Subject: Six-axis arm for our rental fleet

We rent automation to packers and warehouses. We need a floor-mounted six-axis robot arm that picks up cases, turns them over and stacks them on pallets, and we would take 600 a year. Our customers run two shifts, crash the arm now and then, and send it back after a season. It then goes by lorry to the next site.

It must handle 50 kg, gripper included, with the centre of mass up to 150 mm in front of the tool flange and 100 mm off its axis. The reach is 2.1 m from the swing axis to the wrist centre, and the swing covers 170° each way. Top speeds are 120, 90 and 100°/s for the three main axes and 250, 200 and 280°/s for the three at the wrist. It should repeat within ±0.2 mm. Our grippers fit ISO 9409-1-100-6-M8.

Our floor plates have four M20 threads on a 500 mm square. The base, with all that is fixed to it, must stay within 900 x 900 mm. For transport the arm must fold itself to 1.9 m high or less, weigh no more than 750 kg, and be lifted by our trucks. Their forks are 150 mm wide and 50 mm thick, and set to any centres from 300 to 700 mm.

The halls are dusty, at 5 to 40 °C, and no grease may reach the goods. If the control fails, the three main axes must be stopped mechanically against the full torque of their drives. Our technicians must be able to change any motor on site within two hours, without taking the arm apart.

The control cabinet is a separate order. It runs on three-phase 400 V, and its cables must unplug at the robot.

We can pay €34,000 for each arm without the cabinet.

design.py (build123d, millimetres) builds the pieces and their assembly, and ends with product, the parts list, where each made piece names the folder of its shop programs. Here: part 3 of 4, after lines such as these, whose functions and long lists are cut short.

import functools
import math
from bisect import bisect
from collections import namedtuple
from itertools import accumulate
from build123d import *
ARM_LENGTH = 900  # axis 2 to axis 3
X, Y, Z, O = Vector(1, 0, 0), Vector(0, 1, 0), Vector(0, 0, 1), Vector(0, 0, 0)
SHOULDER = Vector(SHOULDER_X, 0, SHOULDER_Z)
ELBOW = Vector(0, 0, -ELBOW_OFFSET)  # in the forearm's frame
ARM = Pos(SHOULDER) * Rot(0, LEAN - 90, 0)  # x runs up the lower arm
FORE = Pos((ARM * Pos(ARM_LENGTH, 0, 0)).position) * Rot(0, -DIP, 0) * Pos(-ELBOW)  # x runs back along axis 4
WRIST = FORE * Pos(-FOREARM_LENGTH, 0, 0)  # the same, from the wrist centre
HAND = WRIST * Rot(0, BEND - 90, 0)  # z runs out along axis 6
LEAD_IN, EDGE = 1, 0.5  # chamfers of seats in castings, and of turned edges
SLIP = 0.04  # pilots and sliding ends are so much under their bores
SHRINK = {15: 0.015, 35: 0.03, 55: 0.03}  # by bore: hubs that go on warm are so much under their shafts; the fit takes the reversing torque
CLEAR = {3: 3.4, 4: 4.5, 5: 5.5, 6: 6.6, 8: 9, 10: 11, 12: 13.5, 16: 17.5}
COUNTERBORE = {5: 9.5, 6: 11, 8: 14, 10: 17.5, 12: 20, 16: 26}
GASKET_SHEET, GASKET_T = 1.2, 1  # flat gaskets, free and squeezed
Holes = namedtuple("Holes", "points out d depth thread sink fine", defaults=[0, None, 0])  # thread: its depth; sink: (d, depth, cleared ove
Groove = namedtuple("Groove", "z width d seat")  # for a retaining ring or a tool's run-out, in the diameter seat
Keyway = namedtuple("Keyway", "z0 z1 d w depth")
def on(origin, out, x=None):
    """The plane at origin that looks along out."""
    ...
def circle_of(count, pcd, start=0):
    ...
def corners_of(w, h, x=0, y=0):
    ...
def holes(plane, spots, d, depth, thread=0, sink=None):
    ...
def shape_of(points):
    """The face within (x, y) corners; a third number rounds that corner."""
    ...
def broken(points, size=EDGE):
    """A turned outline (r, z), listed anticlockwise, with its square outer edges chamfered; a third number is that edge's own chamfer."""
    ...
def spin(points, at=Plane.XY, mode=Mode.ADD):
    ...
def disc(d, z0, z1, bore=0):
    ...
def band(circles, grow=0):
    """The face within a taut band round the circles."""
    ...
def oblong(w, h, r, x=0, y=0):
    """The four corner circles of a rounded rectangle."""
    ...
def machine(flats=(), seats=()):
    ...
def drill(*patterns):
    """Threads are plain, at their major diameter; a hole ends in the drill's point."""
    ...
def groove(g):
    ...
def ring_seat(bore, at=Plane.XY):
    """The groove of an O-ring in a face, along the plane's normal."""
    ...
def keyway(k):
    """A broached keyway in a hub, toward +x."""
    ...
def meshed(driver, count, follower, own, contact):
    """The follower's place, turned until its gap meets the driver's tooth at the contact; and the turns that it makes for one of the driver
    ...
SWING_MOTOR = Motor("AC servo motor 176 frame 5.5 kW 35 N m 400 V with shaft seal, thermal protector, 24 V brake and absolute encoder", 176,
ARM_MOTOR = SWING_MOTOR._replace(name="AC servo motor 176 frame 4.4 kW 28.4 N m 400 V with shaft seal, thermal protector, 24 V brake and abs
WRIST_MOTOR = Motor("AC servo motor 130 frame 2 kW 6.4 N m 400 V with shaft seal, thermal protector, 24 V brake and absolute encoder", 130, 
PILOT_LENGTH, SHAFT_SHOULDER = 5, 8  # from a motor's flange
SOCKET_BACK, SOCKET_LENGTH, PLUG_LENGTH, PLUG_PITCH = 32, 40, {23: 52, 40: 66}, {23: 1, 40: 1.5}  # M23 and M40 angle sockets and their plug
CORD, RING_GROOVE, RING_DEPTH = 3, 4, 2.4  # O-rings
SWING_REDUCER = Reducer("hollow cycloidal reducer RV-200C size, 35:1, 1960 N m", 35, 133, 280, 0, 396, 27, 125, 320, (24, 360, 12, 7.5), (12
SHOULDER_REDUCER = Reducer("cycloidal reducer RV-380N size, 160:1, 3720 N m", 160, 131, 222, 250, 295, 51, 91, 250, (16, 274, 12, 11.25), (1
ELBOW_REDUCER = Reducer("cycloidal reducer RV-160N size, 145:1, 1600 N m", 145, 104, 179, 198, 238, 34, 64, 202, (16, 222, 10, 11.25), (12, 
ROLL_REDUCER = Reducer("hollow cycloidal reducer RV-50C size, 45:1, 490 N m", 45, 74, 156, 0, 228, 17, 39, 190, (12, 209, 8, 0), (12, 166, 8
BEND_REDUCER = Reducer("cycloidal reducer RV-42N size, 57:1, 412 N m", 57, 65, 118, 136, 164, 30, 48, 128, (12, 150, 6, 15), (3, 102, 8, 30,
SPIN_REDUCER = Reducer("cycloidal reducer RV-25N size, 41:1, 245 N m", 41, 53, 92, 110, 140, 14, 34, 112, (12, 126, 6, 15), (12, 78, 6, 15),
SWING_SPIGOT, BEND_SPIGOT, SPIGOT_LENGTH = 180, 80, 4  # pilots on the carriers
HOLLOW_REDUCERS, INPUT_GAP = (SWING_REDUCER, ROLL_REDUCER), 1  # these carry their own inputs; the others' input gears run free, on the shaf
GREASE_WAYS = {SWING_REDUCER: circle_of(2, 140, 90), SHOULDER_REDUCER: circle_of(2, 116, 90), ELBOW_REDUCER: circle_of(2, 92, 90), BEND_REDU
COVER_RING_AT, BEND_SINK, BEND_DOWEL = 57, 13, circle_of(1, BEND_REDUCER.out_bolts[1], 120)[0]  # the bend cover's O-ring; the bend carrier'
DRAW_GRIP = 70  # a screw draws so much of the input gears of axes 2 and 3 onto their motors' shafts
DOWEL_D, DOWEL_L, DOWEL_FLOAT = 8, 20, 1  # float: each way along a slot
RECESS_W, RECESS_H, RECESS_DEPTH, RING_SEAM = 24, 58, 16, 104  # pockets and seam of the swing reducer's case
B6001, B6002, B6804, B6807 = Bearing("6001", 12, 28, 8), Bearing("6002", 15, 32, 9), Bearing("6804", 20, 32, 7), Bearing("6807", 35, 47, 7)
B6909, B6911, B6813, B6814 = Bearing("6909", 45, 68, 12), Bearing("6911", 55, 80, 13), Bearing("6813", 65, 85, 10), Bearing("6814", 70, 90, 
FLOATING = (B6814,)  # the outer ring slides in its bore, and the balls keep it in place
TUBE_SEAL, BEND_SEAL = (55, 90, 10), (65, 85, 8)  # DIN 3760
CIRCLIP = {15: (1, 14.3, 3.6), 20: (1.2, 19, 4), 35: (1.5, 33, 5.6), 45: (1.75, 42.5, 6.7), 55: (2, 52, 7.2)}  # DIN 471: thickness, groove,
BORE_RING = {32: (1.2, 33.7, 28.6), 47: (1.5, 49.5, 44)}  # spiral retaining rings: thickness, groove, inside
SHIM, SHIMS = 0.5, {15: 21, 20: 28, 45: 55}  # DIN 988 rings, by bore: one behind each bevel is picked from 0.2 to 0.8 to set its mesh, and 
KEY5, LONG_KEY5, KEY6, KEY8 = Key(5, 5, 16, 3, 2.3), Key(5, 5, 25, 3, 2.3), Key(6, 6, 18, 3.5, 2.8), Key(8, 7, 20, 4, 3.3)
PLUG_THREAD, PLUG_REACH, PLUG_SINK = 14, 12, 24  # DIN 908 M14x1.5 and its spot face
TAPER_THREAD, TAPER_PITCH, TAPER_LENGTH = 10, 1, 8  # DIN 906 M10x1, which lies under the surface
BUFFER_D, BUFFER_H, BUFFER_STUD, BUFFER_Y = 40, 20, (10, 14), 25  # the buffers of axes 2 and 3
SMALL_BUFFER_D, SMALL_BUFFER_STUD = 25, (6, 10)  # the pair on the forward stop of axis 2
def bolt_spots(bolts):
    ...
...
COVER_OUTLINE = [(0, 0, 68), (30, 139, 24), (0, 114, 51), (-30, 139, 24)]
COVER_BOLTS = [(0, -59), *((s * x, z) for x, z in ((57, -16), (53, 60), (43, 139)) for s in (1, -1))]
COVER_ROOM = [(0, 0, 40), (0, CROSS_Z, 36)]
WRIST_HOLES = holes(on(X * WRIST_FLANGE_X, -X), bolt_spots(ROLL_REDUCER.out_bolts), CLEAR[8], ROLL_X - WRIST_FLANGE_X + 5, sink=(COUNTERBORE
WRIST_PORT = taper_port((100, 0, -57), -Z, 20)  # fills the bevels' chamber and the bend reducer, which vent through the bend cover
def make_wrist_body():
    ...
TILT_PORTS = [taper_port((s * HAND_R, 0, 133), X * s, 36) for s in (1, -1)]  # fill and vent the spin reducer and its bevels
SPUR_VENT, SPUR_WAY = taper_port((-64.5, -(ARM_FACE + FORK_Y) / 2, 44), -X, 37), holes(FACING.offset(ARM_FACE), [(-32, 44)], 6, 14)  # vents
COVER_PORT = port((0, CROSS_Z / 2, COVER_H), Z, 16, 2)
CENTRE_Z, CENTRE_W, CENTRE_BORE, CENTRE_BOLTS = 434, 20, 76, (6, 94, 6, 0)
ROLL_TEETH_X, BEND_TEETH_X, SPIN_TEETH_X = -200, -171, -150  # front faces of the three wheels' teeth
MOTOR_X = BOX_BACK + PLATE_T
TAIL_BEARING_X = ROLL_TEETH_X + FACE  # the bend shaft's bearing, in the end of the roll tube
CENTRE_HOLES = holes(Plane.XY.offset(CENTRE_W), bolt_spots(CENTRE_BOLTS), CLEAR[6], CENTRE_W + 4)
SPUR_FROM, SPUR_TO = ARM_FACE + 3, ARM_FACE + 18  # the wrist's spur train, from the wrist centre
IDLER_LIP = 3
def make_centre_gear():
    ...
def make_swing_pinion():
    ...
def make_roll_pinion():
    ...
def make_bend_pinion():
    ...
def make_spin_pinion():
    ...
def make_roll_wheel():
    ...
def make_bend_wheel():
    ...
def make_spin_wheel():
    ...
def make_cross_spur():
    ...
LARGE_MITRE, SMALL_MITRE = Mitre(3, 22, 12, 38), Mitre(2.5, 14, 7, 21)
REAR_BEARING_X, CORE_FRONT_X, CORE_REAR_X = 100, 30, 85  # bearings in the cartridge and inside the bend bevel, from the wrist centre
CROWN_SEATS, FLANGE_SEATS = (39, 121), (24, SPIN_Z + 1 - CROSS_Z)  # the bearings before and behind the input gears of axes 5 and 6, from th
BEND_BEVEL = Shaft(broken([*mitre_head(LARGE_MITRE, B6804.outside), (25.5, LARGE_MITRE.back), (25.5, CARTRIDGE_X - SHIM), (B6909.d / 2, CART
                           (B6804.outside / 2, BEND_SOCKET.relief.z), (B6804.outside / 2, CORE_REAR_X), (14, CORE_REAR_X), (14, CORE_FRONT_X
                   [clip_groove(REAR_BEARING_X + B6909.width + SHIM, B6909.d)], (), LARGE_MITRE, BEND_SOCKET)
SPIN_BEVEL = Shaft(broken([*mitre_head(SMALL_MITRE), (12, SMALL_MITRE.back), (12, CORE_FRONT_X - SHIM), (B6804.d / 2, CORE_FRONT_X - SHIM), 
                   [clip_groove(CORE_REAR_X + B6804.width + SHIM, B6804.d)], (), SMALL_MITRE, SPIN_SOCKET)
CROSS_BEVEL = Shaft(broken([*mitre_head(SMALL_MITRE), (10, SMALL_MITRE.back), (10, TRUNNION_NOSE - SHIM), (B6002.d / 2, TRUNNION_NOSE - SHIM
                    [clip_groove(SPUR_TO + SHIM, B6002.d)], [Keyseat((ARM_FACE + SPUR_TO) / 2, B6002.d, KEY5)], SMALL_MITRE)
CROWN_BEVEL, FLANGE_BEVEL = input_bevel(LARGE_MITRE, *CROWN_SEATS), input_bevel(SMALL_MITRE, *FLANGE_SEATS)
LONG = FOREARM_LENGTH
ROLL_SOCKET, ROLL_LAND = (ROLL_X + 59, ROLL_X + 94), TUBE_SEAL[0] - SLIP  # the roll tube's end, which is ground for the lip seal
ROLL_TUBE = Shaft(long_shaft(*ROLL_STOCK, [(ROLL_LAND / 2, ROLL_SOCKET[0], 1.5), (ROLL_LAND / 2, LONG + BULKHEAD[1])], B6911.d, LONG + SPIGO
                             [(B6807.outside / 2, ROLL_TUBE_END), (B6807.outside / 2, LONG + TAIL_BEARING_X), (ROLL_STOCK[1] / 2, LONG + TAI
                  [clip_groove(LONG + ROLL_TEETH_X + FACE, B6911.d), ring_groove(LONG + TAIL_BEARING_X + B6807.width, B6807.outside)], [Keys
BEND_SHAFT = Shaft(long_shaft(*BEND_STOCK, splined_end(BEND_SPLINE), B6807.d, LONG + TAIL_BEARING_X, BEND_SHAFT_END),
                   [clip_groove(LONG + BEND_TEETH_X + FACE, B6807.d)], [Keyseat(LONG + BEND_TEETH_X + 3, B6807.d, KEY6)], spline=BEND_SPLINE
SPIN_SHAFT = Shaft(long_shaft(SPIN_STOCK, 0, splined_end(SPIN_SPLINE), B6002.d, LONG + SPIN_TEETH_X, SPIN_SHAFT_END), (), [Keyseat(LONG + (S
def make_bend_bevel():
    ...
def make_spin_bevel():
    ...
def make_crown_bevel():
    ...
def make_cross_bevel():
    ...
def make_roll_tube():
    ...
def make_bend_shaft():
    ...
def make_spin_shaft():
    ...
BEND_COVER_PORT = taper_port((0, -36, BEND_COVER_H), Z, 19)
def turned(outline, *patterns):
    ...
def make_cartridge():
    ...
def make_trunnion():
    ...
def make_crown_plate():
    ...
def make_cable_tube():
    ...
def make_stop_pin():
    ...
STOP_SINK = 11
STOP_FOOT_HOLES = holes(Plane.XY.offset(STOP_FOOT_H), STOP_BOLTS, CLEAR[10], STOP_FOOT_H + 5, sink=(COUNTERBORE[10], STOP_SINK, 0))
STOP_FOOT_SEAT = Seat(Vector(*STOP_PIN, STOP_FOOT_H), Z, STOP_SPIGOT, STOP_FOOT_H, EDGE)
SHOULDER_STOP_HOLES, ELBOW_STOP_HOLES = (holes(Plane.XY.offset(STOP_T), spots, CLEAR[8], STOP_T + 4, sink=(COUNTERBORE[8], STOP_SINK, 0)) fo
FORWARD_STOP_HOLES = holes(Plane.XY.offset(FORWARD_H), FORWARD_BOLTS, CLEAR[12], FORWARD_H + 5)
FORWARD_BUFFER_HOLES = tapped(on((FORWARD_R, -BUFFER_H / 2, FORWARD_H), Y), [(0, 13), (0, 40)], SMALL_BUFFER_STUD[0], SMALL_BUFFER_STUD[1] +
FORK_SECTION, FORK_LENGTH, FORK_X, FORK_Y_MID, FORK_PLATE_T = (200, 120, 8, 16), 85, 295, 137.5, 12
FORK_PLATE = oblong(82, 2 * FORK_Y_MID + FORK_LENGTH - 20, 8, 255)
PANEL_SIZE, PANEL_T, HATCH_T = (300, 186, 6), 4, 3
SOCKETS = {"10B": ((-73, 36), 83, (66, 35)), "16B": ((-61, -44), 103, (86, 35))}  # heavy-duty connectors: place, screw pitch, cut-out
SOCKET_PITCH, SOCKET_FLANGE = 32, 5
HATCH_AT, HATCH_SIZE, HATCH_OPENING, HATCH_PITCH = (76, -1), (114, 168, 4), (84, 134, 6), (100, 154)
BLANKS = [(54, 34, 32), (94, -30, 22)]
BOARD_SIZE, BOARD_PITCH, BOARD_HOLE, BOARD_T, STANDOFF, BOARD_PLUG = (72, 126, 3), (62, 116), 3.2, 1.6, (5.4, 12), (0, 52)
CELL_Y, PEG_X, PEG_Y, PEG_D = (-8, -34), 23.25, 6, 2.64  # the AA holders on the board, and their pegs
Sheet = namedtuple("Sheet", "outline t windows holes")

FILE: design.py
HATCH_BOLTS, BOARD_BOLTS = corners_of(*HATCH_PITCH, *HATCH_AT), corners_of(*BOARD_PITCH, *HATCH_AT)
SOCKET_BOLTS = [c for at, pitch, _ in SOCKETS.values() for c in corners_of(pitch, SOCKET_PITCH, *at)]
PANEL_SHEET = Sheet(oblong(*PANEL_SIZE), PANEL_T, [oblong(*HATCH_OPENING, *HATCH_AT), *(oblong(*size, 3, *at) for at, _, size in SOCKETS.values())], [(*c, CLEAR[6]) for c in PANEL_BOLTS])
PANEL_THREADS = holes(Plane.XY.offset(PANEL_T), HATCH_BOLTS + SOCKET_BOLTS, 4, PANEL_T + 4, PANEL_T + 2)
HATCH_SHEET = Sheet(oblong(*HATCH_SIZE, *HATCH_AT), HATCH_T, [], [*((*c, CLEAR[4]) for c in HATCH_BOLTS), *BLANKS])
STANDOFF_HOLES = holes(Plane.XY.offset(HATCH_T), BOARD_BOLTS, STANDOFF[0] - 0.05, HATCH_T + 3)
PANEL_GASKET = Sheet(oblong(*PANEL_SIZE), GASKET_SHEET, [oblong(*PANEL_WINDOW)], PANEL_SHEET.holes)
COVER_GASKET = Sheet(COVER_OUTLINE, GASKET_SHEET, [COVER_ROOM], [(*c, CLEAR[5]) for c in COVER_BOLTS])
HATCH_GASKET = Sheet(HATCH_SHEET.outline, GASKET_SHEET, [oblong(*HATCH_OPENING, *HATCH_AT)], HATCH_SHEET.holes[:4])
# The stop dog lies under the ring of axis 1, on six of its screws, with its nose opposite the pin
DOG_HALF, DOG_BOLTS = [(256, 11, 6), (216, 41, -16), (176, 70, 10), (142, 118, 14), (128, 104, 14)], [circle_of(24, SWING_REDUCER.case_bolts[1], 7.5)[k] for k in range(-3, 3)]
DOG_SHEET = Sheet([*((x, -y, r) for x, y, r in DOG_HALF[::-1]), *DOG_HALF, (0, 0, -148)], 20, [], [])
DOG_HOLES = holes(Plane.XY.offset(DOG_SHEET.t), DOG_BOLTS, CLEAR[12], DOG_SHEET.t + 6)
BRACKET_SHEET = Sheet(oblong(52, 130, 8, 0, -24), FORE_CLAMP.Y - BOX_ROWS[-1][0], [], [(*c, CLEAR[6]) for c in BRACKET_BOLTS])
BRACKET_THREADS = holes(Plane.XY.offset(BRACKET_SHEET.t), CLAMP_BOLTS, 6, BRACKET_SHEET.t + 5, BRACKET_SHEET.t + 2)
BOTTOM_SHEET = Sheet([(0, 0, BOTTOM_D / 2)], BOTTOM_T, [], [(*c, CLEAR[5]) for c in BOTTOM_BOLTS])
FORK_SHEET = Sheet(FORK_PLATE, FORK_PLATE_T, [], [(*c, CLEAR[12]) for c in FORK_BOLTS])


def block(outline, t, seats=(), patterns=()):
    with BuildPart() as piece:
        extrude(band(outline), t, Z)
        machine(seats=seats)
        drill(*patterns)
    return piece.part


def sheet(s, *patterns):
    with BuildPart() as piece:
        with BuildSketch():
            add(band(s.outline)) if len(s.outline) > 1 else Circle(s.outline[0][2])
            for window in s.windows:
                add(band(window), mode=Mode.SUBTRACT)
            for x, y, d in s.holes:
                with Locations((x, y)):
                    Circle(d / 2, mode=Mode.SUBTRACT)
        extrude(amount=s.t)
        drill(*patterns)
    return piece.part


def make_stop_foot():
    return block(STOP_FOOT, STOP_FOOT_H, [STOP_FOOT_SEAT], [STOP_FOOT_HOLES])


def make_shoulder_stop():
    return block(SHOULDER_STOP, STOP_T, patterns=[SHOULDER_STOP_HOLES])


def make_elbow_stop():
    return block(ELBOW_STOP, STOP_T, patterns=[ELBOW_STOP_HOLES])


def make_forward_stop():
    return block(FORWARD_STOP, FORWARD_H, patterns=[FORWARD_STOP_HOLES, FORWARD_BUFFER_HOLES])


def make_stop_dog():
    return sheet(DOG_SHEET, DOG_HOLES)


def make_harness_bracket():
    return sheet(BRACKET_SHEET, BRACKET_THREADS)


def make_fork_pocket():
    w, h, wall, r = FORK_SECTION
    with BuildPart() as pocket:
        with BuildSketch():
            RectangleRounded(w, h, r)
            RectangleRounded(w - 2 * wall, h - 2 * wall, r - wall, mode=Mode.SUBTRACT)
        extrude(amount=FORK_LENGTH / 2, both=True)
    return pocket.part


def make_fork_plate():
    with BuildPart() as plate:
        add(sheet(FORK_SHEET))
        chamfer([e for face in plate.faces().filter_by(Plane.XY) for e in face.outer_wire().edges()], EDGE)
    return plate.part


def make_bottom_plate():
    return sheet(BOTTOM_SHEET)


def make_connector_plate():
    return sheet(PANEL_SHEET, PANEL_THREADS)


def make_service_plate():
    return sheet(HATCH_SHEET, STANDOFF_HOLES)


def make_plate_gasket():
    return sheet(PANEL_GASKET)


def make_service_gasket():
    return sheet(HATCH_GASKET)


def make_cover_gasket():
    return sheet(COVER_GASKET)


def make_battery_board():
    """The bare board: two lithium cells that back the encoders up"""
    return sheet(Sheet(oblong(*BOARD_SIZE), BOARD_T, [], [*((*c, BOARD_HOLE) for c in corners_of(*BOARD_PITCH)), *((-s * PEG_X, y + s * PEG_Y, PEG_D) for y in CELL_Y for s in (1, -1))]))


# ---------------------------------------------------------------- bought parts
HEADS = {3: (5.5, 2.5), 4: (7, 3), 5: (8.5, 4), 6: (10, 5), 8: (13, 6), 10: (16, 8), 12: (18, 10), 16: (24, 14)}  # ISO 4762: head, key


def hex_socket(across, top, depth):
    with BuildSketch(Plane.XY.offset(top), mode=Mode.PRIVATE) as socket:
        RegularPolygon(across / 2, 6, major_radius=False)
    extrude(socket.sketch, -depth, mode=Mode.SUBTRACT)


@functools.cache
def screw(d, length):
    head, key = HEADS[d]
    with BuildPart() as piece:
        spin(broken([(0, -length), (d / 2, -length, 0.12 * min(d, 5)), (d / 2, 0), (head / 2, 0, 0), (head / 2, d, d / 10), (0, d)]))
        hex_socket(key, d, 0.55 * d)
    return piece.part


@functools.cache
def screw_plug():
    with BuildPart() as piece:
        spin(broken([(0, -PLUG_REACH), (PLUG_THREAD / 2, -PLUG_REACH), (PLUG_THREAD / 2, 0), (9.5, 0, 0), (9.5, 3), (0, 3)]))
        hex_socket(6, 3, 7)
    return piece.part


@functools.cache
def taper_plug():
    with BuildPart() as piece:
        spin(broken(disc(TAPER_THREAD, -TAPER_LENGTH, 0)))
        hex_socket(5, 0, 4)
    return piece.part


@functools.cache
def buffer(across, stud):
    d, length = stud
    return turned([(0, -length), (d / 2, -length), (d / 2, 0), (across / 2, 0), (across / 2, BUFFER_H, 3), (0, BUFFER_H)])


@functools.cache
def shim(d):
    with BuildPart() as ring:
        with BuildSketch():
            Circle(SHIMS[d] / 2)
            Circle(d / 2 + 0.03, mode=Mode.SUBTRACT)
        extrude(amount=SHIM)
    return ring.part


def ball_row(b, play=0):
    """What the balls sweep."""
    return Solid.make_torus((b.d + b.outside) / 4, 0.28 * (b.outside - b.d) / 2 + play, Plane.XY.offset(b.width / 2))


@functools.cache
def inner_ring(b):
    with BuildPart() as ring:
        spin(broken(disc(b.d + 0.32 * (b.outside - b.d), 0, b.width, b.d), 0.3))
        if b in FLOATING:
            add(ball_row(b, 0.03), mode=Mode.SUBTRACT)
    return ring.part


@functools.cache
def outer_ring(b):
    """With its balls and shields."""
    lip, land = b.d / 2 + 0.16 * (b.outside - b.d) + 0.03, b.outside / 2 - 0.16 * (b.outside - b.d)
    with BuildPart() as ring:
        spin(broken([(lip, 0.3, 0), (land, 0.3), (land, 0, 0), (b.outside / 2, 0), (b.outside / 2, b.width), (land, b.width, 0), (land, b.width - 0.3), (lip, b.width - 0.3, 0)], 0.3))
        if b in FLOATING:
            add(ball_row(b))
    return ring.part


@functools.cache
def circlip(d):
    t, root, lug = CIRCLIP[d]
    with BuildPart() as ring:
        with BuildSketch():
            with Locations((0, 0.12 * lug)):
                Circle(root / 2 + 0.5 * lug)
            with Locations((-0.9 * lug, -0.3 * root), (0.9 * lug, -0.3 * root)):
                Rectangle(lug, root, align=(Align.CENTER, Align.MAX))
            Circle(root / 2 + lug, mode=Mode.INTERSECT)
            Circle(root / 2, mode=Mode.SUBTRACT)
            Rectangle(0.8 * lug, root, align=(Align.CENTER, Align.MAX), mode=Mode.SUBTRACT)
        extrude(amount=t)
    return ring.part


def bore_ring(d):
    t, outside, inside = BORE_RING[d]
    with BuildPart() as ring:
        spin(disc(outside, 0, t, inside))
        Box(d, 2, 4 * t, align=(Align.MIN, Align.CENTER, Align.CENTER), mode=Mode.SUBTRACT)
    return ring.part


@functools.cache
def parallel_key(k):
    end = (k.length - k.w) / 2
    return block([(-end, 0, k.w / 2), (end, 0, k.w / 2)], k.h)


def shaft_seal(d, outside, w):
    r, h = d / 2, (outside - d) / 2
    return turned([(r + 0.22 * w, 0), (r + 0.93 * h, 0), (r + h, 0.1 * w), (r + h, 0.9 * w), (r + 0.93 * h, w), (r + 0.76 * h, w), (r + 0.72 * h, 0.28 * w), (r + 0.3 * w, 0.28 * w), (r + 0.36 * w, 0.88 * w), (r + 0.23 * w, 0.95 * w), (r, 0.72 * w), (r + 0.2 * w, 0.28 * w)])


@functools.cache
def o_ring(bore):
    with BuildPart() as ring:
        Torus((bore + CORD) / 2, CORD / 2)
    return ring.part


def motor_inside(m):
    """Radii of the stator's back and bore, and where stator and brake end."""
    return 0.41 * m.side, 0.25 * m.side, m.length - 78, m.length - 26


def socket_places(m):
    """The mouths of the power and the encoder socket; each looks toward the flange."""
    return [on((s * m.plug_gap / 2, m.plug_out, m.length - SOCKET_BACK - SOCKET_LENGTH + 14), -Z) for s in (1, -1)]


@functools.cache
def motor_housing(m):
    half, notch = m.side / 2 - 3, m.pcd * math.sqrt(0.125)
    back, _, _, brake_end = motor_inside(m)
    lugs = corners_of(2 * half - 14, 0.5 * m.side) + corners_of(0.5 * m.side, 2 * half - 14)
    with BuildPart() as housing:
        with BuildSketch():
            RectangleRounded(m.side, m.side, 14)
            with Locations(*motor_spots(m)):
                Circle(CLEAR[m.bolt] / 2, mode=Mode.SUBTRACT)
        extrude(amount=m.flange)
        with BuildSketch(Plane.XY.offset(m.flange)) as frame:
            Rectangle(2 * half, 2 * half)
            with Locations(*corners_of(2 * notch + 20, 2 * notch + 20)):
                Circle(0.13 * m.side + 12, mode=Mode.SUBTRACT)
            fillet(frame.vertices(), 4)
            for turn in (0, 90):
                with Locations(Rot(0, 0, turn)):
                    with Locations(*corners_of(2 * half + 8, 0.28 * m.side)):
                        Circle(7.5, mode=Mode.SUBTRACT)  # flutes
        extrude(amount=m.length - m.flange - 16)
        with BuildSketch(Plane.XY.offset(m.length - 16)) as shield:
            Rectangle(2 * half + 2, 2 * half + 2)
            with Locations(*corners_of(2 * notch + 20, 2 * notch + 20)):
                Circle(0.13 * m.side + 11, mode=Mode.SUBTRACT)
            fillet(shield.vertices(), 4)
        extrude(amount=16)
        spin([(0, m.length), (0.35 * m.side, m.length), (0.35 * m.side, m.length + 3), (0.31 * m.side, m.length + 4), (0.26 * m.side, m.length + m.cap, 5), (0, m.length + m.cap)])
        with BuildSketch(Plane.XY.offset(m.length)):
            with Locations(*lugs):
                Circle(5)
                RegularPolygon(2.6, 6, mode=Mode.SUBTRACT)  # heads of the tie screws
        extrude(amount=6)
        with BuildSketch(Plane.XY.offset(m.length)):
            with PolarLocations(0.4 * m.side, 4, 45):
                RectangleRounded(10, 0.36 * m.side, 3)  # ribs across the corners
        extrude(amount=2)
        with BuildSketch(Plane.XY.offset(m.length + 2)):
            with PolarLocations(0.4 * m.side, 4, 45):
                with GridLocations(0, 0.2 * m.side, 1, 2):
                    Circle(3.5)
                    RegularPolygon(1.7, 6, mode=Mode.SUBTRACT)  # screws of the encoder's cap
        extrude(amount=4)
        with Locations((0, half + 4, m.length - SOCKET_BACK + 2)):
            Box(m.plug_gap + 32, 18, 44)
        for mouth, size in zip(socket_places(m), m.plugs):
            knee = mouth.origin + Z * (SOCKET_LENGTH - 14)
            spin([(0, 0), (13, 0), (13, m.plug_out - half + 6), (8, m.plug_out - half + 13), (0, m.plug_out - half + 13)], on((knee.X, half, knee.Z), Y))
            spin([(0, 18 - SOCKET_LENGTH), (12, 18 - SOCKET_LENGTH), (size / 2 + 0.5, 0), (size / 2, 0), (size / 2, 10), (0, 10)], mouth)
        spin(broken(disc(m.pilot - SLIP, -PILOT_LENGTH, 0)))
        ring_seat(m.ring)
        journal = m.shaft / 2 + 3.03
        spin([(0, -PILOT_LENGTH), (journal, -PILOT_LENGTH), (journal, m.flange + 4), (back, m.flange + 4), (back, brake_end), (journal, brake_end), (journal, m.length - 6), (0.2 * m.side, m.length - 6), (0.2 * m.side, m.length + m.cap - 4), (0, m.length + m.cap - 4)], mode=Mode.SUBTRACT)
    return housing.part


@functools.cache
def motor_stator(m):
    back, bore, end, _ = motor_inside(m)
    start = m.flange + 7
    return turned([(bore + 4, start, 4), (back - 6, start, 4), (back - 6, start + 16), (back, start + 16), (back, end - 16), (back - 6, end - 16), (back - 6, end, 4), (bore + 4, end, 4), (bore + 4, end - 16), (bore, end - 16), (bore, start + 16), (bore + 4, start + 16)])


@functools.cache
def motor_rotor(m):
    """With its magnets, the brake's disc and the key."""
    back, bore, end, brake_end = motor_inside(m)
    journal, start = m.shaft / 2 + 3, m.flange + 23
    with BuildPart() as rotor:
        spin([(0, 26 - m.reach), (m.bolt / 2, 26 - m.reach), (m.bolt / 2, -m.reach), (m.shaft / 2 - EDGE, -m.reach), (m.shaft / 2, EDGE - m.reach), (m.shaft / 2, -SHAFT_SHOULDER), (journal, -SHAFT_SHOULDER), (journal, start), (bore - 1, start), (bore - 1, end - 16), (journal, end - 16),
              (journal, end + 12), (back - 14, end + 12), (back - 14, end + 17), (journal, end + 17), (journal, m.length - 7), (5, m.length - 7), (5, m.length + 8), (0, m.length + 8)])
        add(on((m.shaft / 2 - m.key.shaft, 0, 10 + m.key.length / 2 - m.reach - 4), X, Z).location * parallel_key(m.key._replace(w=m.key.w - SLIP)))
    return rotor.part


@functools.cache
def motor_brake(m):
    back, _, end, brake_end = motor_inside(m)
    bore = m.shaft / 2 + 6
    return turned([(bore, end + 5), (back, end + 5), (back, brake_end), (bore, brake_end), (bore, end + 17.2), (back - 12, end + 17.2), (back - 12, end + 11.8), (bore, end + 11.8)])

@functools.cache
def motor_encoder(m):
    return turned([(5.1, m.length - 6), (0.17 * m.side, m.length - 6), (0.17 * m.side, m.length + 13), (0, m.length + 13), (0, m.length + 9), (5.1, m.length + 9)])


@functools.cache
def motor_plug(size):
    r, length = size / 2 + 2, PLUG_LENGTH[size]
    return turned(broken([(size / 2, 0), (r, 0), (r, 18), (0.85 * r, 18), (0.85 * r, length - 14), (0.72 * r, length - 12), (0.72 * r, length, 2), (0, length), (0, 10), (size / 2, 10)]))


def waist(r):
    """Where the pin ring of the case stands between the carrier's two main bearings."""
    return 0.42 * r.width, 0.62 * r.width


def reducer_case(r):
    bore, (w0, w1) = r.out / 2 + 0.05, waist(r)
    nose = r.start - 24 if r is BEND_REDUCER else 7
    front = [(bore, nose), ((r.front - SLIP) / 2, nose), ((r.front - SLIP) / 2, r.start)] if r.front else [(bore, r.start)]
    pilot = r.front if r.ring_at < r.start else r.rear
    with BuildPart() as case:
        spin(broken([*front, (r.flange / 2, r.start, 1), (r.flange / 2, r.end, 1), ((r.rear - SLIP) / 2, r.end), ((r.rear - SLIP) / 2, r.width), (bore, r.width), (bore, w1), (bore - 2, w1, 0), (bore - 2, w0, 0), (bore, w0)]))
        groove(Groove(r.ring_at - RING_GROOVE / 2, RING_GROOVE, pilot - 2 * CORD + 1, pilot))
        drill(holes(on(Z * r.start, -Z), bolt_spots(r.case_bolts), CLEAR[r.case_bolts[2]], r.end - r.start + 5))
        if r is BEND_REDUCER:
            groove(Groove(COVER_RING_AT - RING_GROOVE / 2, RING_GROOVE, r.rear - 2 * CORD + 1, r.rear))
        if r is SPIN_REDUCER:
            extrude(Pos(0, 0, r.start + 1) * shape_of([(-38, 58), (-30, 78, 2), (30, 78, 2), (38, 58), (20, 66.5), (-20, 66.5)]), r.end - r.start - 2, Z)  # the flat over the gear cover
        if r is SWING_REDUCER:
            groove(Groove(RING_SEAM, 1.5, r.flange - 2, r.flange))
            with BuildSketch(Plane.XY.offset(r.start)):
                with PolarLocations(r.flange / 2, r.case_bolts[0]):
                    RectangleRounded(2 * RECESS_DEPTH, RECESS_W, 4)
            extrude(amount=RECESS_H, taper=2, mode=Mode.SUBTRACT)
    return case.part


def reducer_carrier(r):
    """The output, with the cycloid discs and crankshafts inside it."""
    out, bore, (w0, w1) = r.out / 2, r.sleeve / 2 + 0.05, waist(r)
    end = {SWING_REDUCER: r.end - 5, SPIN_REDUCER: r.width - 2}.get(r, r.width)
    spigot = {SWING_REDUCER: SWING_SPIGOT, BEND_REDUCER: BEND_SPIGOT}.get(r)
    face = [(bore, 0), *([(spigot / 2 - 6, 0), (spigot / 2 - 6, -SPIGOT_LENGTH), ((spigot - SLIP) / 2, -SPIGOT_LENGTH), ((spigot - SLIP) / 2, 0)] if spigot else [])]
    rim = [(out - SLIP / 2, 0), (out - SLIP / 2, w0 - 0.05, 0)]
    if r is ROLL_REDUCER:
        face, rim = [(bore, SPIGOT_LENGTH + 1), (CARTRIDGE_D / 2, SPIGOT_LENGTH + 1), (CARTRIDGE_D / 2, 0)], [(WRIST_R, 0, 1), (WRIST_R, r.start - 1, 1), (out, r.start - 1), (out, w0 - 0.05, 0)]
    c0, c1 = collar(r)
    race = [(bore, c1 + 0.05, 0), (bore + 4, c1 + 0.05), (bore + 4, c0 - 0.05), (bore, c0 - 0.05, 0)] * (r in HOLLOW_REDUCERS)
    with BuildPart() as carrier:
        spin(broken([*face, *rim, (out - 2.05, w0 - 0.05), (out - 2.05, w1 + 0.05), (out, w1 + 0.05, 0), (out, end), (bore, end), *race]))
        if r.depth:
            drill(holes(on(O, -Z), bolt_spots(r.out_bolts), r.out_bolts[2], r.depth + 0.3 * r.out_bolts[2]))
        else:
            drill(holes(on(Z * r.width, Z), bolt_spots(r.out_bolts), CLEAR[8], r.width + 3, sink=(COUNTERBORE[8], BEND_SINK, 0)), Holes([Vector(BEND_DOWEL)], -Z, DOWEL_D, DOWEL_L / 2 + 5))
        if r in GREASE_WAYS:
            drill(holes(on(O, -Z), GREASE_WAYS[r], 16, r.width + 6))
        if r.seal:
            ring_seat(r.seal)
    return carrier.part


def collar(r):
    """The input's gear, which drives the crankshafts."""
    start = 50 if r is ROLL_REDUCER else 0.4 * r.width
    return start, start + 12


def reducer_input(r, z0, z1, bore, key=None, floor=None, way=0):
    """A sleeve from z0 to z1 with a keyed bore; below floor, the bore is way."""
    (c0, c1), out = collar(r), r.sleeve / 2 - INPUT_GAP * (r not in HOLLOW_REDUCERS)
    gear = [(out, c0), (out + 3.5, c0), (out + 3.5, c1), (out, c1)] * (r in HOLLOW_REDUCERS)
    inside = [(bore / 2, z1), (bore / 2, z0)] if floor is None else [(bore / 2, z1), (bore / 2, floor), (way / 2, floor), (way / 2, z0)]
    with BuildPart() as sleeve:
        spin(broken([(out, z0), *gear, (out, z1), *inside]))
        if key:
            keyway(Keyway(z0 if floor is None else floor, z1, bore, key.w, key.hub))
        if r is SWING_REDUCER:
            spin(broken([(34, CENTRE_Z - BASE_TOP - 12), (55, CENTRE_Z - BASE_TOP - 12), (55, CENTRE_Z - BASE_TOP), (CENTRE_BORE / 2 - SLIP / 2, CENTRE_Z - BASE_TOP), (CENTRE_BORE / 2 - SLIP / 2, CENTRE_BEARING_Z - BASE_TOP), (34, CENTRE_BEARING_Z - BASE_TOP)]))
            drill(holes(Plane.XY.offset(CENTRE_Z - BASE_TOP), bolt_spots(CENTRE_BOLTS), 6, 15))
    return sleeve.part


def motor_input(h):
    """The input gear of axis 2 or 3, drawn against the shoulder of its motor's shaft."""
    flange = h.face - MOTOR_Y
    return reducer_input(h.reducer, flange - ARM_MOTOR.reach - DRAW_GRIP, flange - SHAFT_SHOULDER, ARM_MOTOR.shaft, ARM_MOTOR.key, flange - ARM_MOTOR.reach - 2, CLEAR[ARM_MOTOR.bolt])


def stem_input(r, bevel, seats):
    """The input gear of axis 5 or 6, shrunk on its bevel's stem between the bearing and the circlip's shim."""
    return reducer_input(r, seats[0] + B6002.width, bevel.grooves[0].z - SHIM, B6002.d - SHRINK[B6002.d], LONG_KEY5)


@functools.cache
def heavy_connector(size):
    """Bulkhead housing with its insert, hinged cover and locking lever."""
    _, pitch, (w, h) = SOCKETS[size]
    with BuildPart() as housing:
        with BuildSketch():
            RectangleRounded(pitch + 22, 62, 5)
            with Locations(*corners_of(pitch, SOCKET_PITCH)):
                Circle(CLEAR[4] / 2, mode=Mode.SUBTRACT)
        extrude(amount=SOCKET_FLANGE)
        with BuildSketch():
            RectangleRounded(pitch - 9, 44, 5)
        extrude(amount=27)
        with BuildSketch(Plane.XY.offset(27)):
            RectangleRounded(pitch - 8, 50, 6)
        extrude(amount=14)
        fillet(housing.faces().sort_by(Axis.Z)[-1].edges(), 3)
        with Locations((0, 30, 24)):
            Box(20, 22, 18)
        with Locations((0, 37, 24)):
            Box(9, 12, 20, mode=Mode.SUBTRACT)
        with Locations(*((s * (pitch / 2 - 1), 0, 24) for s in (1, -1))):
            Box(9, 20, 12)
        with BuildSketch():
            RectangleRounded(w - 2, h - 2, 3)
        extrude(amount=-22)
    return housing.part


def connector_gasket(size):
    _, pitch, cut_out = SOCKETS[size]
    return sheet(Sheet(oblong(pitch + 22, 62, 5), GASKET_SHEET, [oblong(*cut_out, 3)], [(*c, CLEAR[4]) for c in corners_of(pitch, SOCKET_PITCH)]))


def earth_lug():
    return sheet(Sheet([(0, 0, 6), (0, LUG_L - 3, 3)], LUG_T, [], [(0, 0, CLEAR[6])]))


def blanking_plug(d):
    return turned([(0, 2.5), (d / 2 - 4, 2.2), (d / 2 + 3, 1), (d / 2 + 3, 0), (d / 2, 0), (d / 2, -HATCH_T), (d / 2 + 0.4, -HATCH_T), (d / 2 - 1, -7), (d / 2 - 2, -7), (d / 2 - 1.5, 0), (0, 0)][::-1])


def standoff():
    return turned([(1.5, 0), (STANDOFF[0] / 2, 0), (STANDOFF[0] / 2, STANDOFF[1]), (1.5, STANDOFF[1])])


POWER_D, SIGNAL_D, CLAMP_FOOT, BREAKOUT, LUG_L, LUG_T = 20, 14, 3, (46, 44, 62), 18, 1.5
LEAD_D = [13, 8, 13, 8, 11, 8] + [8] * 6  # to each motor's power and signal plug
POWER_SIDE, SIGNAL_SIDE, CLAMP_HIGH = -7.5, 10.5, 13.5  # the two harnesses lie side by side
HARNESS_Y, LEAD_SPOTS = 10, [(-13, -7.5), (-7.5, -17.5), (4, -15.5), (15, -6.5)]  # in the tube of axis 1
EARTH_D, EARTH_SPOT = 5, (1, -3)
HARNESS_R, BOOT_CORNER = 62, Vector(-264, -76, BREAKOUT_AT.Z)  # the harnesses' bends, and the last of them, round the elbow's nose


@functools.cache
def cable_grip():
    ways = [(POWER_SIDE, HARNESS_Y, POWER_D), (SIGNAL_SIDE, HARNESS_Y, SIGNAL_D), (*EARTH_SPOT, EARTH_D), *((*c, d) for c, d in zip(LEAD_SPOTS, LEAD_D))]
    return sheet(Sheet([(*GRIP_BOLTS[0], 9), (0, 0, GRIP_R), (*GRIP_BOLTS[1], 9), (0, -2, GRIP_R - 2)], GRIP_T, [], [*((x, y, d + 0.4) for x, y, d in ways), *((*c, CLEAR[6]) for c in GRIP_BOLTS)]))


def cable_bush():
    r, length = TUBE_BORE / 2 - 0.5, TUBE_FROM - BASE_TOP + DECK
    return turned([(r, -6, 5), (r + 9, -6), (r + 9, 0), (BASE_WAY.d / 2, 0), (BASE_WAY.d / 2, length), (r, length)])


@functools.cache
def harness_clamp():
    pair = [(POWER_SIDE, CLAMP_HIGH, POWER_D / 2), (SIGNAL_SIDE, CLAMP_HIGH, SIGNAL_D / 2)]
    with BuildPart() as clamp:
        with BuildSketch(Plane.YZ):
            Rectangle(CLAMP_SPAN + 14, CLAMP_FOOT, align=(Align.CENTER, Align.MIN))
            add(band(pair, 3.2))
            Rectangle(34, CLAMP_HIGH, align=(Align.CENTER, Align.MIN))
            add(band(pair, 0.3), mode=Mode.SUBTRACT)
        extrude(amount=9, both=True)
        drill(holes(Plane.XY.offset(CLAMP_FOOT), CLAMP_BOLTS, CLEAR[6], 8))
    return clamp.part


def harness_breakout():
    """The moulded joint at which the harness parts into the motors' leads, with the strapped sleeve that leads it round the nose."""
    corner = on(BREAKOUT_AT, -Y).to_local_coords(BOOT_CORNER)
    mouth, pair = on(corner + X * HARNESS_R, X), [(-POWER_SIDE, 0, POWER_D / 2), (-SIGNAL_SIDE, 0, SIGNAL_D / 2)]
    sleeve, strap = (mouth.location * band(pair, wall).cut(band(pair, 0.6)) for wall in (4, 5.5))
    with BuildPart() as joint:
        with BuildSketch():
            with Locations((0, -16)):
                RectangleRounded(BREAKOUT[0], BREAKOUT[1], 8)
            with Locations(*BREAKOUT_BOLTS):
                Circle(CLEAR[5] / 2, mode=Mode.SUBTRACT)
        extrude(amount=6)
        with BuildSketch():
            RectangleRounded(*BREAKOUT[:2], 8)
        extrude(amount=BREAKOUT[2])
        fillet(joint.faces().sort_by(Axis.Z)[-1].edges(), 6)
        extrude(sleeve, -mouth.origin.X - BREAKOUT[0] / 2 + 6, X)
        extrude(strap, 14, X)
        revolve(sleeve, Axis(mouth.origin - Z * HARNESS_R, -Y), 90)
    return joint.part


# ---------------------------------------------------------------- places
def seated(pattern, over=0, frame=Location()):
    """Where the screws of a pattern of holes bear: so far over its face."""
    return [frame * on(p + pattern.out * over, pattern.out).location for p in pattern.points]


def sunk(pattern, frame=Location()):
    return seated(pattern, -pattern.sink[1], frame)


def along(place, z):
    return place * Pos(0, 0, z)


def keyed(place, seat):
    return place * on((seat.d / 2 - seat.key.shaft, 0, seat.z), X, Z).location


def spot(frame, *xyz):
    return (frame * Pos(*xyz)).position


def way(frame, v):
    return Plane(frame).from_local_coords(v) - frame.position


FLIP = Rot(180, 0, 0)
SWING_AT = Pos(0, 0, BASE_TOP)
SHOULDER_AT = on(SHOULDER + Y * SHOULDER_HUB.face, -Y).location
ELBOW_AT = FORE * on(ELBOW + Y * ELBOW_HUB.face, -Y).location
AXIS4 = WRIST * on(O, X, Z).location  # z runs from the wrist centre back to the motors
ROLL_AT = WRIST * on(X * ROLL_X, X).location
BEND_AT = WRIST * on(Y * HEAD_Y, Y).location
BEND_CASE_AT = HAND * on(Y * HEAD_Y, Y).location
SPIN_AT = HAND * on(Z * SPIN_Z, -Z).location
PLATE_AT = FORE * on(X * BOX_BACK, X).location
COVER_AT = HAND * FACING.offset(ARM_FACE + GASKET_T).location
PANEL_AT = PANEL.offset(GASKET_T).location
PANEL_FRONT = along(PANEL_AT, PANEL_T + GASKET_T)
HATCH_FACE = along(PANEL_FRONT, HATCH_T)
BOARD_AT = along(HATCH_FACE, -STANDOFF[1] - BOARD_T) * Pos(*HATCH_AT)
SOCKET_AT = {size: PANEL_FRONT * Pos(*at) * Rot(0, 0, 180 * (size == "16B")) for size, (at, _, _) in SOCKETS.items()}
FORK_SIDES = [Rot(0, 0, turn) * Pos(0, 0, FORK_PAD_Z) for turn in (0, 180)]
SWING_MOTOR_PLACE = on(SWING_MOTOR_AT, Z, Y).location
ARM_MOTOR_PLACES = [on(SHOULDER + Y * MOTOR_Y, -Y).location, FORE * on(ELBOW + Y * MOTOR_Y, -Y, -X).location]
WRIST_MOTOR_PLACES = [FORE * on((MOTOR_X, *at), X, x).location for at, x in ((ROLL_SPOT, Y), (BEND_SPOT, Z), (SPIN_SPOT, Z))]

# Each gear is turned until it meshes with the one before it.
CENTRE_AT = Pos(0, 0, CENTRE_Z)
SWING_ROTOR, SWING_STEP = meshed(CENTRE_AT, CENTRE_TEETH, SWING_MOTOR_PLACE, SWING_PINION_TEETH, Vector(0, -MODULE * CENTRE_TEETH / 2, CENTRE_Z))
WRIST_ROTORS, WRIST_STEPS = zip(*(meshed(AXIS4, WHEEL_TEETH, place, WRIST_PINION_TEETH, spot(FORE, 0, *(v * MODULE * WHEEL_TEETH / 2 / WRIST_CENTRES for v in at))) for place, at in zip(WRIST_MOTOR_PLACES, (ROLL_SPOT, BEND_SPOT, SPIN_SPOT))))
CROWN_AT, CROWN_STEP = meshed(AXIS4, LARGE_MITRE.count, WRIST * on(O, Y).location, LARGE_MITRE.count, spot(WRIST, 30, 30, 0))
LOWER_CROSS, LOWER_STEP = meshed(AXIS4, SMALL_MITRE.count, WRIST * FACING.location, SMALL_MITRE.count, spot(WRIST, 15, -15, 0))
IDLER_AXIS, UPPER_AXIS = (HAND * on(Z * z, -Y).location for z in (CROSS_Z / 2, CROSS_Z))
IDLER_AT, IDLER_STEP = meshed(LOWER_CROSS, SPUR_TEETH, IDLER_AXIS, SPUR_TEETH, spot(HAND, 0, 0, CROSS_Z / 4))
UPPER_CROSS, UPPER_STEP = meshed(IDLER_AT, SPUR_TEETH, UPPER_AXIS, SPUR_TEETH, spot(HAND, 0, 0, 3 * CROSS_Z / 4))
FLANGE_AT, FLANGE_STEP = meshed(UPPER_CROSS, SMALL_MITRE.count, along(HAND, CROSS_Z), SMALL_MITRE.count, spot(HAND, 0, -15, CROSS_Z + 15))
TRUNNIONS = [WRIST * FACING.location, UPPER_AXIS]
STEMS = [(LOWER_CROSS, CROSS_BEVEL), (UPPER_CROSS, CROSS_BEVEL), (FLANGE_AT, FLANGE_BEVEL), (CROWN_AT, CROWN_BEVEL)]
STEM_CLIPS = [along(stem, s.grooves[0].z) for stem, s in STEMS]
FRONT_BEARINGS, END_BEARINGS = ([along(FLANGE_AT, f), along(CROWN_AT, c)] for f, c in zip(FLANGE_SEATS, CROWN_SEATS))
SMALL_BEARINGS = [*(along(t, z) for t in TRUNNIONS for z in (TRUNNION_NOSE, ARM_FACE - B6002.width)), along(IDLER_AXIS, SPUR_FROM + IDLER_LIP), along(AXIS4, LONG + BOX_BACK), *FRONT_BEARINGS]
CORE_BEARINGS = [along(AXIS4, x) for x in (CORE_FRONT_X, CORE_REAR_X)]
CARTRIDGE_BEARINGS = [along(AXIS4, x) for x in (CARTRIDGE_X, REAR_BEARING_X)]
ROLL_BEARING, TAIL_BEARING = along(AXIS4, LONG + SPIGOT_X - B6911.width), along(AXIS4, LONG + TAIL_BEARING_X)
SUPPORT_BEARING, CENTRE_BEARING = along(TRUNNIONS[0], ARM_FACE - B6813.width), Pos(0, 0, CENTRE_BEARING_Z)
MOTORS = [(SWING_MOTOR, SWING_MOTOR_PLACE), *((ARM_MOTOR, p) for p in ARM_MOTOR_PLACES), *((WRIST_MOTOR, p) for p in WRIST_MOTOR_PLACES)]
PLUGS = [(place * mouth.location, size) for m, place in MOTORS for mouth, size in zip(socket_places(m), m.plugs)]
PORTS = [*(sunk(p)[0] for p in TURRET_PORTS), *(sunk(p, ARM)[0] for p in ARM_PORTS), *(sunk(p, FORE)[0] for p in ELBOW_PORTS), *sunk(COVER_PORT, COVER_AT)]
BEND_COVER_AT, DOG_AT = along(BEND_CASE_AT, BEND_REDUCER.end), Pos(0, 0, BASE_TOP + SWING_REDUCER.start - DOG_SHEET.t) * Rot(0, 0, STOP_ANGLE + 180)
TAPER_PORTS = [seated(p, -1, frame)[0] for ports, frame in (([DRAIN_PORT], Location()), (BELL_PORTS, FORE), ([WRIST_PORT], WRIST), ([*TILT_PORTS, SPUR_VENT], HAND), ([BEND_COVER_PORT], BEND_COVER_AT)) for p in ports]
DOG_SCREWS = [DOG_AT * Pos(*c) * FLIP for c in DOG_BOLTS]
RING_SCREWS = [p for p in seated(RING_HOLES, SWING_REDUCER.end - SWING_REDUCER.start) if all((p.position - q.position).length > DOG_SHEET.t + 1 for q in DOG_SCREWS)]
BUFFERS = [SHOULDER_BUFFER.location, FORE * FOLDED_BUFFER.location, FORE * OPEN_BUFFER.location]
GRIPS = [WEB.offset(GRIP_T).location * FLIP, Pos(0, 0, GRIP_Z)]
CLAMPS = [ARM * on(Y * SHOULDER_HUB.far, Y, -X).location, ARM * on(UPPER_CLAMP, Y, -X).location, FORE * on(FORE_CLAMP, Y).location]
BREAKOUT_PLACE = FORE * on(BREAKOUT_AT, -Y).location
EARTHS = [seated(EARTH_HOLE)[0] * Rot(0, 0, 180), *seated(TURRET_EARTH), seated(ELBOW_EARTH, 0, FORE)[0] * Rot(0, 0, -90)]
RING_Z = RING_DEPTH - CORD / 2  # an O-ring in a face groove is squeezed a fifth
UNDER = -(GASKET_T + GASKET_SHEET) / 2  # a flat gasket is squeezed a sixth, from both sides

if __name__ == "__main__":
    cross_bevel, cross_spur, trunnion, fork_plate, fork_pocket = make_cross_bevel(), make_cross_spur(), make_trunnion(), make_fork_plate(), make_fork_pocket()
    pillar, lug, dowel = standoff(), earth_lug(), turned(broken(disc(DOWEL_D, 0, DOWEL_L)))
    assembly = Compound(children=[
        make_base(),  # Base-1
        Pos(0, 0, TUBE_FROM) * make_cable_tube(),  # Cable tube-1
        Pos(0, 0, BASE_TOP - DECK) * cable_bush(),  # Cable bush-1
        *[p * cable_grip() for p in GRIPS],  # Cable clamp
        *[p * screw(6, 20) for pattern in (GRIP_HOLES, TURRET_GRIP_HOLES) for p in seated(pattern, GRIP_T)],  # Cable clamp screw
        *[p * lug for p in EARTHS],  # Earth lug
        *[along(p, LUG_T) * screw(6, 12) for p in EARTHS],  # Earth screw
        Pos(0, 0, RELIEF_H - BOTTOM_T) * make_bottom_plate(),  # Bottom plate-1
        *[p * screw(5, 10) for p in seated(BOTTOM_HOLES, BOTTOM_T)],  # Bottom plate screw
        Pos(0, 0, STOP_Z) * make_stop_foot(),  # Stop foot-1
        Pos(*STOP_PIN, STOP_Z) * make_stop_pin(),  # Stop pin-1
        *[p * screw(10, 30) for p in sunk(STOP_FOOT_HOLES, Pos(0, 0, STOP_Z))],  # Stop foot screw
        *[side * fork_plate for side in FORK_SIDES],  # Fork plate
        *[side * on((FORK_X, s * FORK_Y_MID, FORK_PLATE_T + FORK_SECTION[1] / 2), -Y).location * fork_pocket for side in FORK_SIDES for s in (1, -1)],  # Fork pocket
        *[p * screw(12, 35) for p in seated(FORK_HOLES, FORK_PLATE_T)],  # Fork screw
        along(PANEL_AT, UNDER) * make_plate_gasket(),  # Plate gasket-1
        PANEL_AT * make_connector_plate(),  # Connector plate-1
        *[p * screw(6, 16) for p in seated(PANEL_HOLES, GASKET_T + PANEL_T)],  # Connector plate screw
        SOCKET_AT["10B"] * heavy_connector("10B"),  # Encoder connector-1
        SOCKET_AT["16B"] * heavy_connector("16B"),  # Power connector-1
        along(SOCKET_AT["10B"], UNDER) * connector_gasket("10B"),  # Encoder connector gasket-1
        along(SOCKET_AT["16B"], UNDER) * connector_gasket("16B"),  # Power connector gasket-1
        *[PANEL_FRONT * Pos(*c, SOCKET_FLANGE) * screw(4, 10) for c in SOCKET_BOLTS],  # Connector screw
        along(PANEL_FRONT, UNDER) * make_service_gasket(),  # Service gasket-1
        PANEL_FRONT * make_service_plate(),  # Service plate-1
        *[HATCH_FACE * Pos(*c) * screw(4, 8) for c in HATCH_BOLTS],  # Service plate screw
        HATCH_FACE * Pos(*BLANKS[0][:2]) * blanking_plug(BLANKS[0][2]),  # Blanking plug-1
        HATCH_FACE * Pos(*BLANKS[1][:2]) * blanking_plug(BLANKS[1][2]),  # Small blanking plug-1
        *[HATCH_FACE * Pos(*c) * FLIP * pillar for c in BOARD_BOLTS],  # Standoff
        BOARD_AT * Pos(0, 0, BOARD_T) * Rot(0, 180, 0) * make_battery_board(),  # Battery board-1
        *[BOARD_AT * Pos(*c) * FLIP * screw(3, 8) for c in corners_of(*BOARD_PITCH)],  # Board screw
        SWING_AT * reducer_carrier(SWING_REDUCER),  # Swing reducer carrier-1
        *[p * screw(16, 50) for p in sunk(CARRIER_HOLES)],  # Swing carrier screw
        SWING_AT * reducer_case(SWING_REDUCER),  # Swing reducer case-1
        SWING_AT * reducer_input(SWING_REDUCER, 5, CENTRE_BEARING_Z + B6814.width - BASE_TOP, 58),  # Swing reducer input-1
        along(SWING_AT, SWING_REDUCER.ring_at) * o_ring(SWING_REDUCER.rear - 5),  # Swing reducer O-ring-1
        along(SWING_AT, RING_Z) * o_ring(SWING_REDUCER.seal),  # Swing carrier O-ring-1
        *[p * screw(12, 120) for p in RING_SCREWS],  # Swing case screw
        CENTRE_AT * make_centre_gear(),  # Centre gear-1
        *[p * screw(6, 30) for p in seated(CENTRE_HOLES, 0, CENTRE_AT)],  # Centre gear screw
        CENTRE_BEARING * inner_ring(B6814),  # Bearing 6814 inner-1
        CENTRE_BEARING * outer_ring(B6814),  # Bearing 6814 outer-1
        Pos(0, 0, TUBE_SEAL_Z + TUBE_SEAL[2]) * FLIP * shaft_seal(*TUBE_SEAL),  # Tube seal-1
        make_turret(),  # Turret-1
        DOG_AT * make_stop_dog(),  # Stop dog-1
        *[p * screw(12, 140) for p in DOG_SCREWS],  # Stop dog screw
        *[p * buffer(BUFFER_D, BUFFER_STUD) for p in BUFFERS],  # Buffer
        FORWARD_SEAT.location * make_forward_stop(),  # Forward stop-1
        *[p * screw(12, 90) for p in seated(FORWARD_HOLES, FORWARD_H)],  # Forward stop screw
        *[p * buffer(SMALL_BUFFER_D, SMALL_BUFFER_STUD) for p in seated(FORWARD_BUFFER_HOLES, 0, FORWARD_SEAT.location)],  # Small buffer
        SWING_MOTOR_PLACE * motor_housing(SWING_MOTOR),  # Swing motor housing-1
        SWING_MOTOR_PLACE * motor_stator(SWING_MOTOR),  # Swing motor stator-1
        SWING_MOTOR_PLACE * motor_brake(SWING_MOTOR),  # Swing motor brake-1
        SWING_MOTOR_PLACE * motor_encoder(SWING_MOTOR),  # Swing motor encoder-1
        SWING_ROTOR * motor_rotor(SWING_MOTOR),  # Swing motor rotor-1
        SWING_ROTOR * make_swing_pinion(),  # Swing pinion-1
        along(SWING_ROTOR, -SWING_MOTOR.reach - 12) * FLIP * screw(12, 30),  # Swing pinion screw-1
        *[p * motor_housing(ARM_MOTOR) for p in ARM_MOTOR_PLACES],  # Arm motor housing
        *[p * motor_stator(ARM_MOTOR) for p in ARM_MOTOR_PLACES],  # Arm motor stator
        *[p * motor_brake(ARM_MOTOR) for p in ARM_MOTOR_PLACES],  # Arm motor brake
        *[p * motor_encoder(ARM_MOTOR) for p in ARM_MOTOR_PLACES],  # Arm motor encoder
        *[p * motor_rotor(ARM_MOTOR) for p in ARM_MOTOR_PLACES],  # Arm motor rotor
        *[along(p, RING_Z) * o_ring(m.ring) for m, p in MOTORS[:3]],  # Main motor O-ring
        *[p * Pos(*c, m.flange) * screw(12, 40) for m, p in MOTORS[:3] for c in motor_spots(m)],  # Main motor screw
        SHOULDER_AT * reducer_case(SHOULDER_REDUCER),  # Shoulder reducer case-1
        ARM * on(Y * SHOULDER_HUB.face, -Y).location * reducer_carrier(SHOULDER_REDUCER),  # Shoulder reducer carrier-1
        SHOULDER_AT * motor_input(SHOULDER_HUB),  # Shoulder reducer input-1
        *[along(p, -ARM_MOTOR.reach - DRAW_GRIP) * FLIP * screw(12, 90) for p in ARM_MOTOR_PLACES],  # Draw screw
        along(SHOULDER_AT, SHOULDER_REDUCER.ring_at) * o_ring(SHOULDER_REDUCER.rear - 5),  # Shoulder reducer O-ring-1
        along(SHOULDER_AT, RING_Z) * o_ring(SHOULDER_REDUCER.seal),  # Shoulder carrier O-ring-1
        *[p * screw(12, 60) for p in seated(SHOULDER_CASE_HOLES, SHOULDER_REDUCER.end - SHOULDER_REDUCER.start)],  # Shoulder case screw
        ARM * make_lower_arm(),  # Lower arm-1
        *[p * screw(16, 50) for p in seated(ARM_HOLES[0], 0, ARM)],  # Shoulder carrier screw
        *[p * screw(12, 45) for p in seated(ARM_HOLES[1], 0, ARM)],  # Elbow carrier screw
        ARM * FACING.offset(-STOP_FLOOR).location * make_shoulder_stop(),  # Shoulder stop-1
        ARM * FACING.offset(-STOP_FLOOR).location * make_elbow_stop(),  # Elbow stop-1
        *[p * screw(8, 50) for p in seated(ARM_STOP_HOLES, STOP_T - STOP_SINK, ARM)],  # Arm stop screw
        *[p * harness_clamp() for p in CLAMPS],  # Harness clamp
        *[p * Pos(*c, CLAMP_FOOT) * screw(6, 12) for p in CLAMPS for c in CLAMP_BOLTS],  # Harness clamp screw

        ELBOW_AT * reducer_case(ELBOW_REDUCER),  # Elbow reducer case-1
        ARM * on((ARM_LENGTH, ELBOW_HUB.face, 0), -Y).location * reducer_carrier(ELBOW_REDUCER),  # Elbow reducer carrier-1
        ELBOW_AT * Rot(0, 0, 180) * motor_input(ELBOW_HUB),  # Elbow reducer input-1
        along(ELBOW_AT, ELBOW_REDUCER.ring_at) * o_ring(ELBOW_REDUCER.rear - 5),  # Elbow reducer O-ring-1
        along(ELBOW_AT, RING_Z) * o_ring(ELBOW_REDUCER.seal),  # Elbow carrier O-ring-1
        *[p * screw(10, 55) for p in seated(ELBOW_CASE_HOLES, ELBOW_REDUCER.end - ELBOW_REDUCER.start, FORE)],  # Elbow case screw
        FORE * make_elbow_housing(),  # Elbow housing-1
        BREAKOUT_PLACE * harness_breakout(),  # Harness breakout-1
        *[p * screw(5, 16) for p in seated(BREAKOUT_HOLES, 6, FORE)],  # Breakout screw
        FORE * BRACKET_AT.location * make_harness_bracket(),  # Harness bracket-1
        *[p * screw(6, 16) for p in seated(BRACKET_HOLES, BRACKET_SHEET.t, FORE)],  # Bracket screw
        PLATE_AT * make_motor_plate(),  # Motor plate-1
        *[p * dowel for p in (*seated(DOWEL_HOLES, -DOWEL_L / 2, FORE), BEND_AT * Pos(*BEND_DOWEL, -DOWEL_L / 2))],  # Dowel
        *[p * screw(8, 30) for p in sunk(PLATE_SCREW_HOLES, PLATE_AT)],  # Motor plate screw
        *[p * motor_housing(WRIST_MOTOR) for p in WRIST_MOTOR_PLACES],  # Wrist motor housing
        *[p * motor_stator(WRIST_MOTOR) for p in WRIST_MOTOR_PLACES],  # Wrist motor stator
        *[p * motor_brake(WRIST_MOTOR) for p in WRIST_MOTOR_PLACES],  # Wrist motor brake
        *[p * motor_encoder(WRIST_MOTOR) for p in WRIST_MOTOR_PLACES],  # Wrist motor encoder
        *[p * motor_rotor(WRIST_MOTOR) for p in WRIST_ROTORS],  # Wrist motor rotor
        *[along(p, RING_Z) * o_ring(m.ring) for m, p in MOTORS[3:]],  # Wrist motor O-ring
        *[p * Pos(*c, m.flange) * screw(8, 25) for m, p in MOTORS[3:] for c in motor_spots(m)],  # Wrist motor screw
        *[p * motor_plug(size) for p, size in PLUGS if size == 23],  # Motor plug
        *[p * motor_plug(size) for p, size in PLUGS if size == 40],  # Power plug
        WRIST_ROTORS[0] * make_roll_pinion(),  # Roll pinion-1
        WRIST_ROTORS[1] * make_bend_pinion(),  # Bend pinion-1
        WRIST_ROTORS[2] * make_spin_pinion(),  # Spin pinion-1
        *[along(p, -WRIST_MOTOR.reach - 12) * FLIP * screw(8, 25) for p in WRIST_ROTORS],  # Wrist pinion screw
        along(AXIS4, LONG + ROLL_TEETH_X) * make_roll_wheel(),  # Roll wheel-1
        along(AXIS4, LONG + BEND_TEETH_X) * make_bend_wheel(),  # Bend wheel-1
        along(AXIS4, LONG + SPIN_TEETH_X) * make_spin_wheel(),  # Spin wheel-1
        AXIS4 * make_roll_tube(),  # Roll tube-1
        AXIS4 * make_bend_shaft(),  # Bend shaft-1
        AXIS4 * make_spin_shaft(),  # Spin shaft-1
        *[keyed(AXIS4, k) * parallel_key(KEY8) for k in ROLL_TUBE.keyseats],  # Key 8x7
        keyed(AXIS4, *BEND_SHAFT.keyseats) * parallel_key(KEY6),  # Key 6x6-1
        *[keyed(p, *s.keyseats) * parallel_key(KEY5) for p, s in STEMS[:2]],  # Key 5x5
        *[keyed(p, *s.keyseats) * parallel_key(LONG_KEY5) for p, s in (*STEMS[2:], (AXIS4, SPIN_SHAFT))],  # Long key 5x5
        ROLL_BEARING * inner_ring(B6911),  # Bearing 6911 inner-1
        ROLL_BEARING * outer_ring(B6911),  # Bearing 6911 outer-1
        TAIL_BEARING * inner_ring(B6807),  # Bearing 6807 inner-1
        TAIL_BEARING * outer_ring(B6807),  # Bearing 6807 outer-1
        along(AXIS4, ROLL_TUBE.grooves[0].z) * circlip(B6911.d),  # Circlip 55-1
        along(AXIS4, ROLL_TUBE.grooves[1].z) * bore_ring(B6807.outside),  # Retaining ring 47-1
        along(AXIS4, BEND_SHAFT.grooves[0].z) * circlip(B6807.d),  # Circlip 35-1
        FORE * make_forearm(),  # Forearm-1
        along(AXIS4, LONG + SEAL_X + TUBE_SEAL[2]) * FLIP * shaft_seal(*TUBE_SEAL),  # Roll seal-1
        along(AXIS4, LONG + FLANGE_X + RING_Z) * o_ring(FOREARM_RING),  # Forearm O-ring-1
        *[p * screw(10, 40) for p in seated(FLANGE_HOLES, 0, FORE)],  # Forearm screw
        ROLL_AT * reducer_case(ROLL_REDUCER),  # Roll reducer case-1
        ROLL_AT * reducer_carrier(ROLL_REDUCER),  # Roll reducer carrier-1
        along(AXIS4, ROLL_X) * reducer_input(ROLL_REDUCER, 44, ROLL_SOCKET[1] - ROLL_X, B6911.d, KEY8, ROLL_SOCKET[0] - ROLL_X - 1, 44),  # Roll reducer input-1
        along(ROLL_AT, ROLL_REDUCER.ring_at) * o_ring(ROLL_REDUCER.rear - 5),  # Roll reducer O-ring-1
        along(ROLL_AT, RING_Z) * o_ring(ROLL_REDUCER.seal),  # Roll carrier O-ring-1
        *[p * screw(8, 40) for p in seated(BELL_HOLES, ROLL_REDUCER.end - ROLL_REDUCER.start, FORE)],  # Roll case screw
        WRIST * make_wrist_body(),  # Wrist body-1
        *[p * screw(8, 35) for p in sunk(WRIST_HOLES, WRIST)],  # Roll carrier screw
        AXIS4 * make_cartridge(),  # Cartridge-1
        AXIS4 * make_bend_bevel(),  # Bend bevel-1
        AXIS4 * make_spin_bevel(),  # Spin bevel-1
        *[along(AXIS4, x - SHIM) * shim(B6909.d) for x in (CARTRIDGE_X, BEND_BEVEL.grooves[0].z)],  # Shim 45
        *[along(AXIS4, x - SHIM) * shim(B6804.d) for x in (CORE_FRONT_X, SPIN_BEVEL.grooves[0].z)],  # Shim 20
        *[along(p, -SHIM) * shim(B6002.d) for p in (*(along(t, TRUNNION_NOSE) for t in TRUNNIONS), *FRONT_BEARINGS, *STEM_CLIPS)],  # Shim 15
        *[p * inner_ring(B6909) for p in CARTRIDGE_BEARINGS],  # Bearing 6909 inner
        *[p * outer_ring(B6909) for p in CARTRIDGE_BEARINGS],  # Bearing 6909 outer
        *[p * inner_ring(B6804) for p in CORE_BEARINGS],  # Bearing 6804 inner
        *[p * outer_ring(B6804) for p in CORE_BEARINGS],  # Bearing 6804 outer
        along(AXIS4, BEND_BEVEL.grooves[0].z) * circlip(B6909.d),  # Circlip 45-1
        along(AXIS4, SPIN_BEVEL.grooves[0].z) * circlip(B6804.d),  # Circlip 20-1
        CROWN_AT * make_crown_bevel(),  # Crown bevel-1
        CROWN_AT * make_crown_plate(),  # Crown plate-1
        BEND_CASE_AT * reducer_case(BEND_REDUCER),  # Bend reducer case-1
        BEND_AT * reducer_carrier(BEND_REDUCER),  # Bend reducer carrier-1
        CROWN_AT * stem_input(BEND_REDUCER, CROWN_BEVEL, CROWN_SEATS),  # Bend reducer input-1
        along(BEND_AT, BEND_REDUCER.ring_at) * o_ring(BEND_REDUCER.front - 5),  # Bend reducer O-ring-1
        along(BEND_AT, COVER_RING_AT) * o_ring(BEND_REDUCER.rear - 5),  # Bend cover O-ring-1
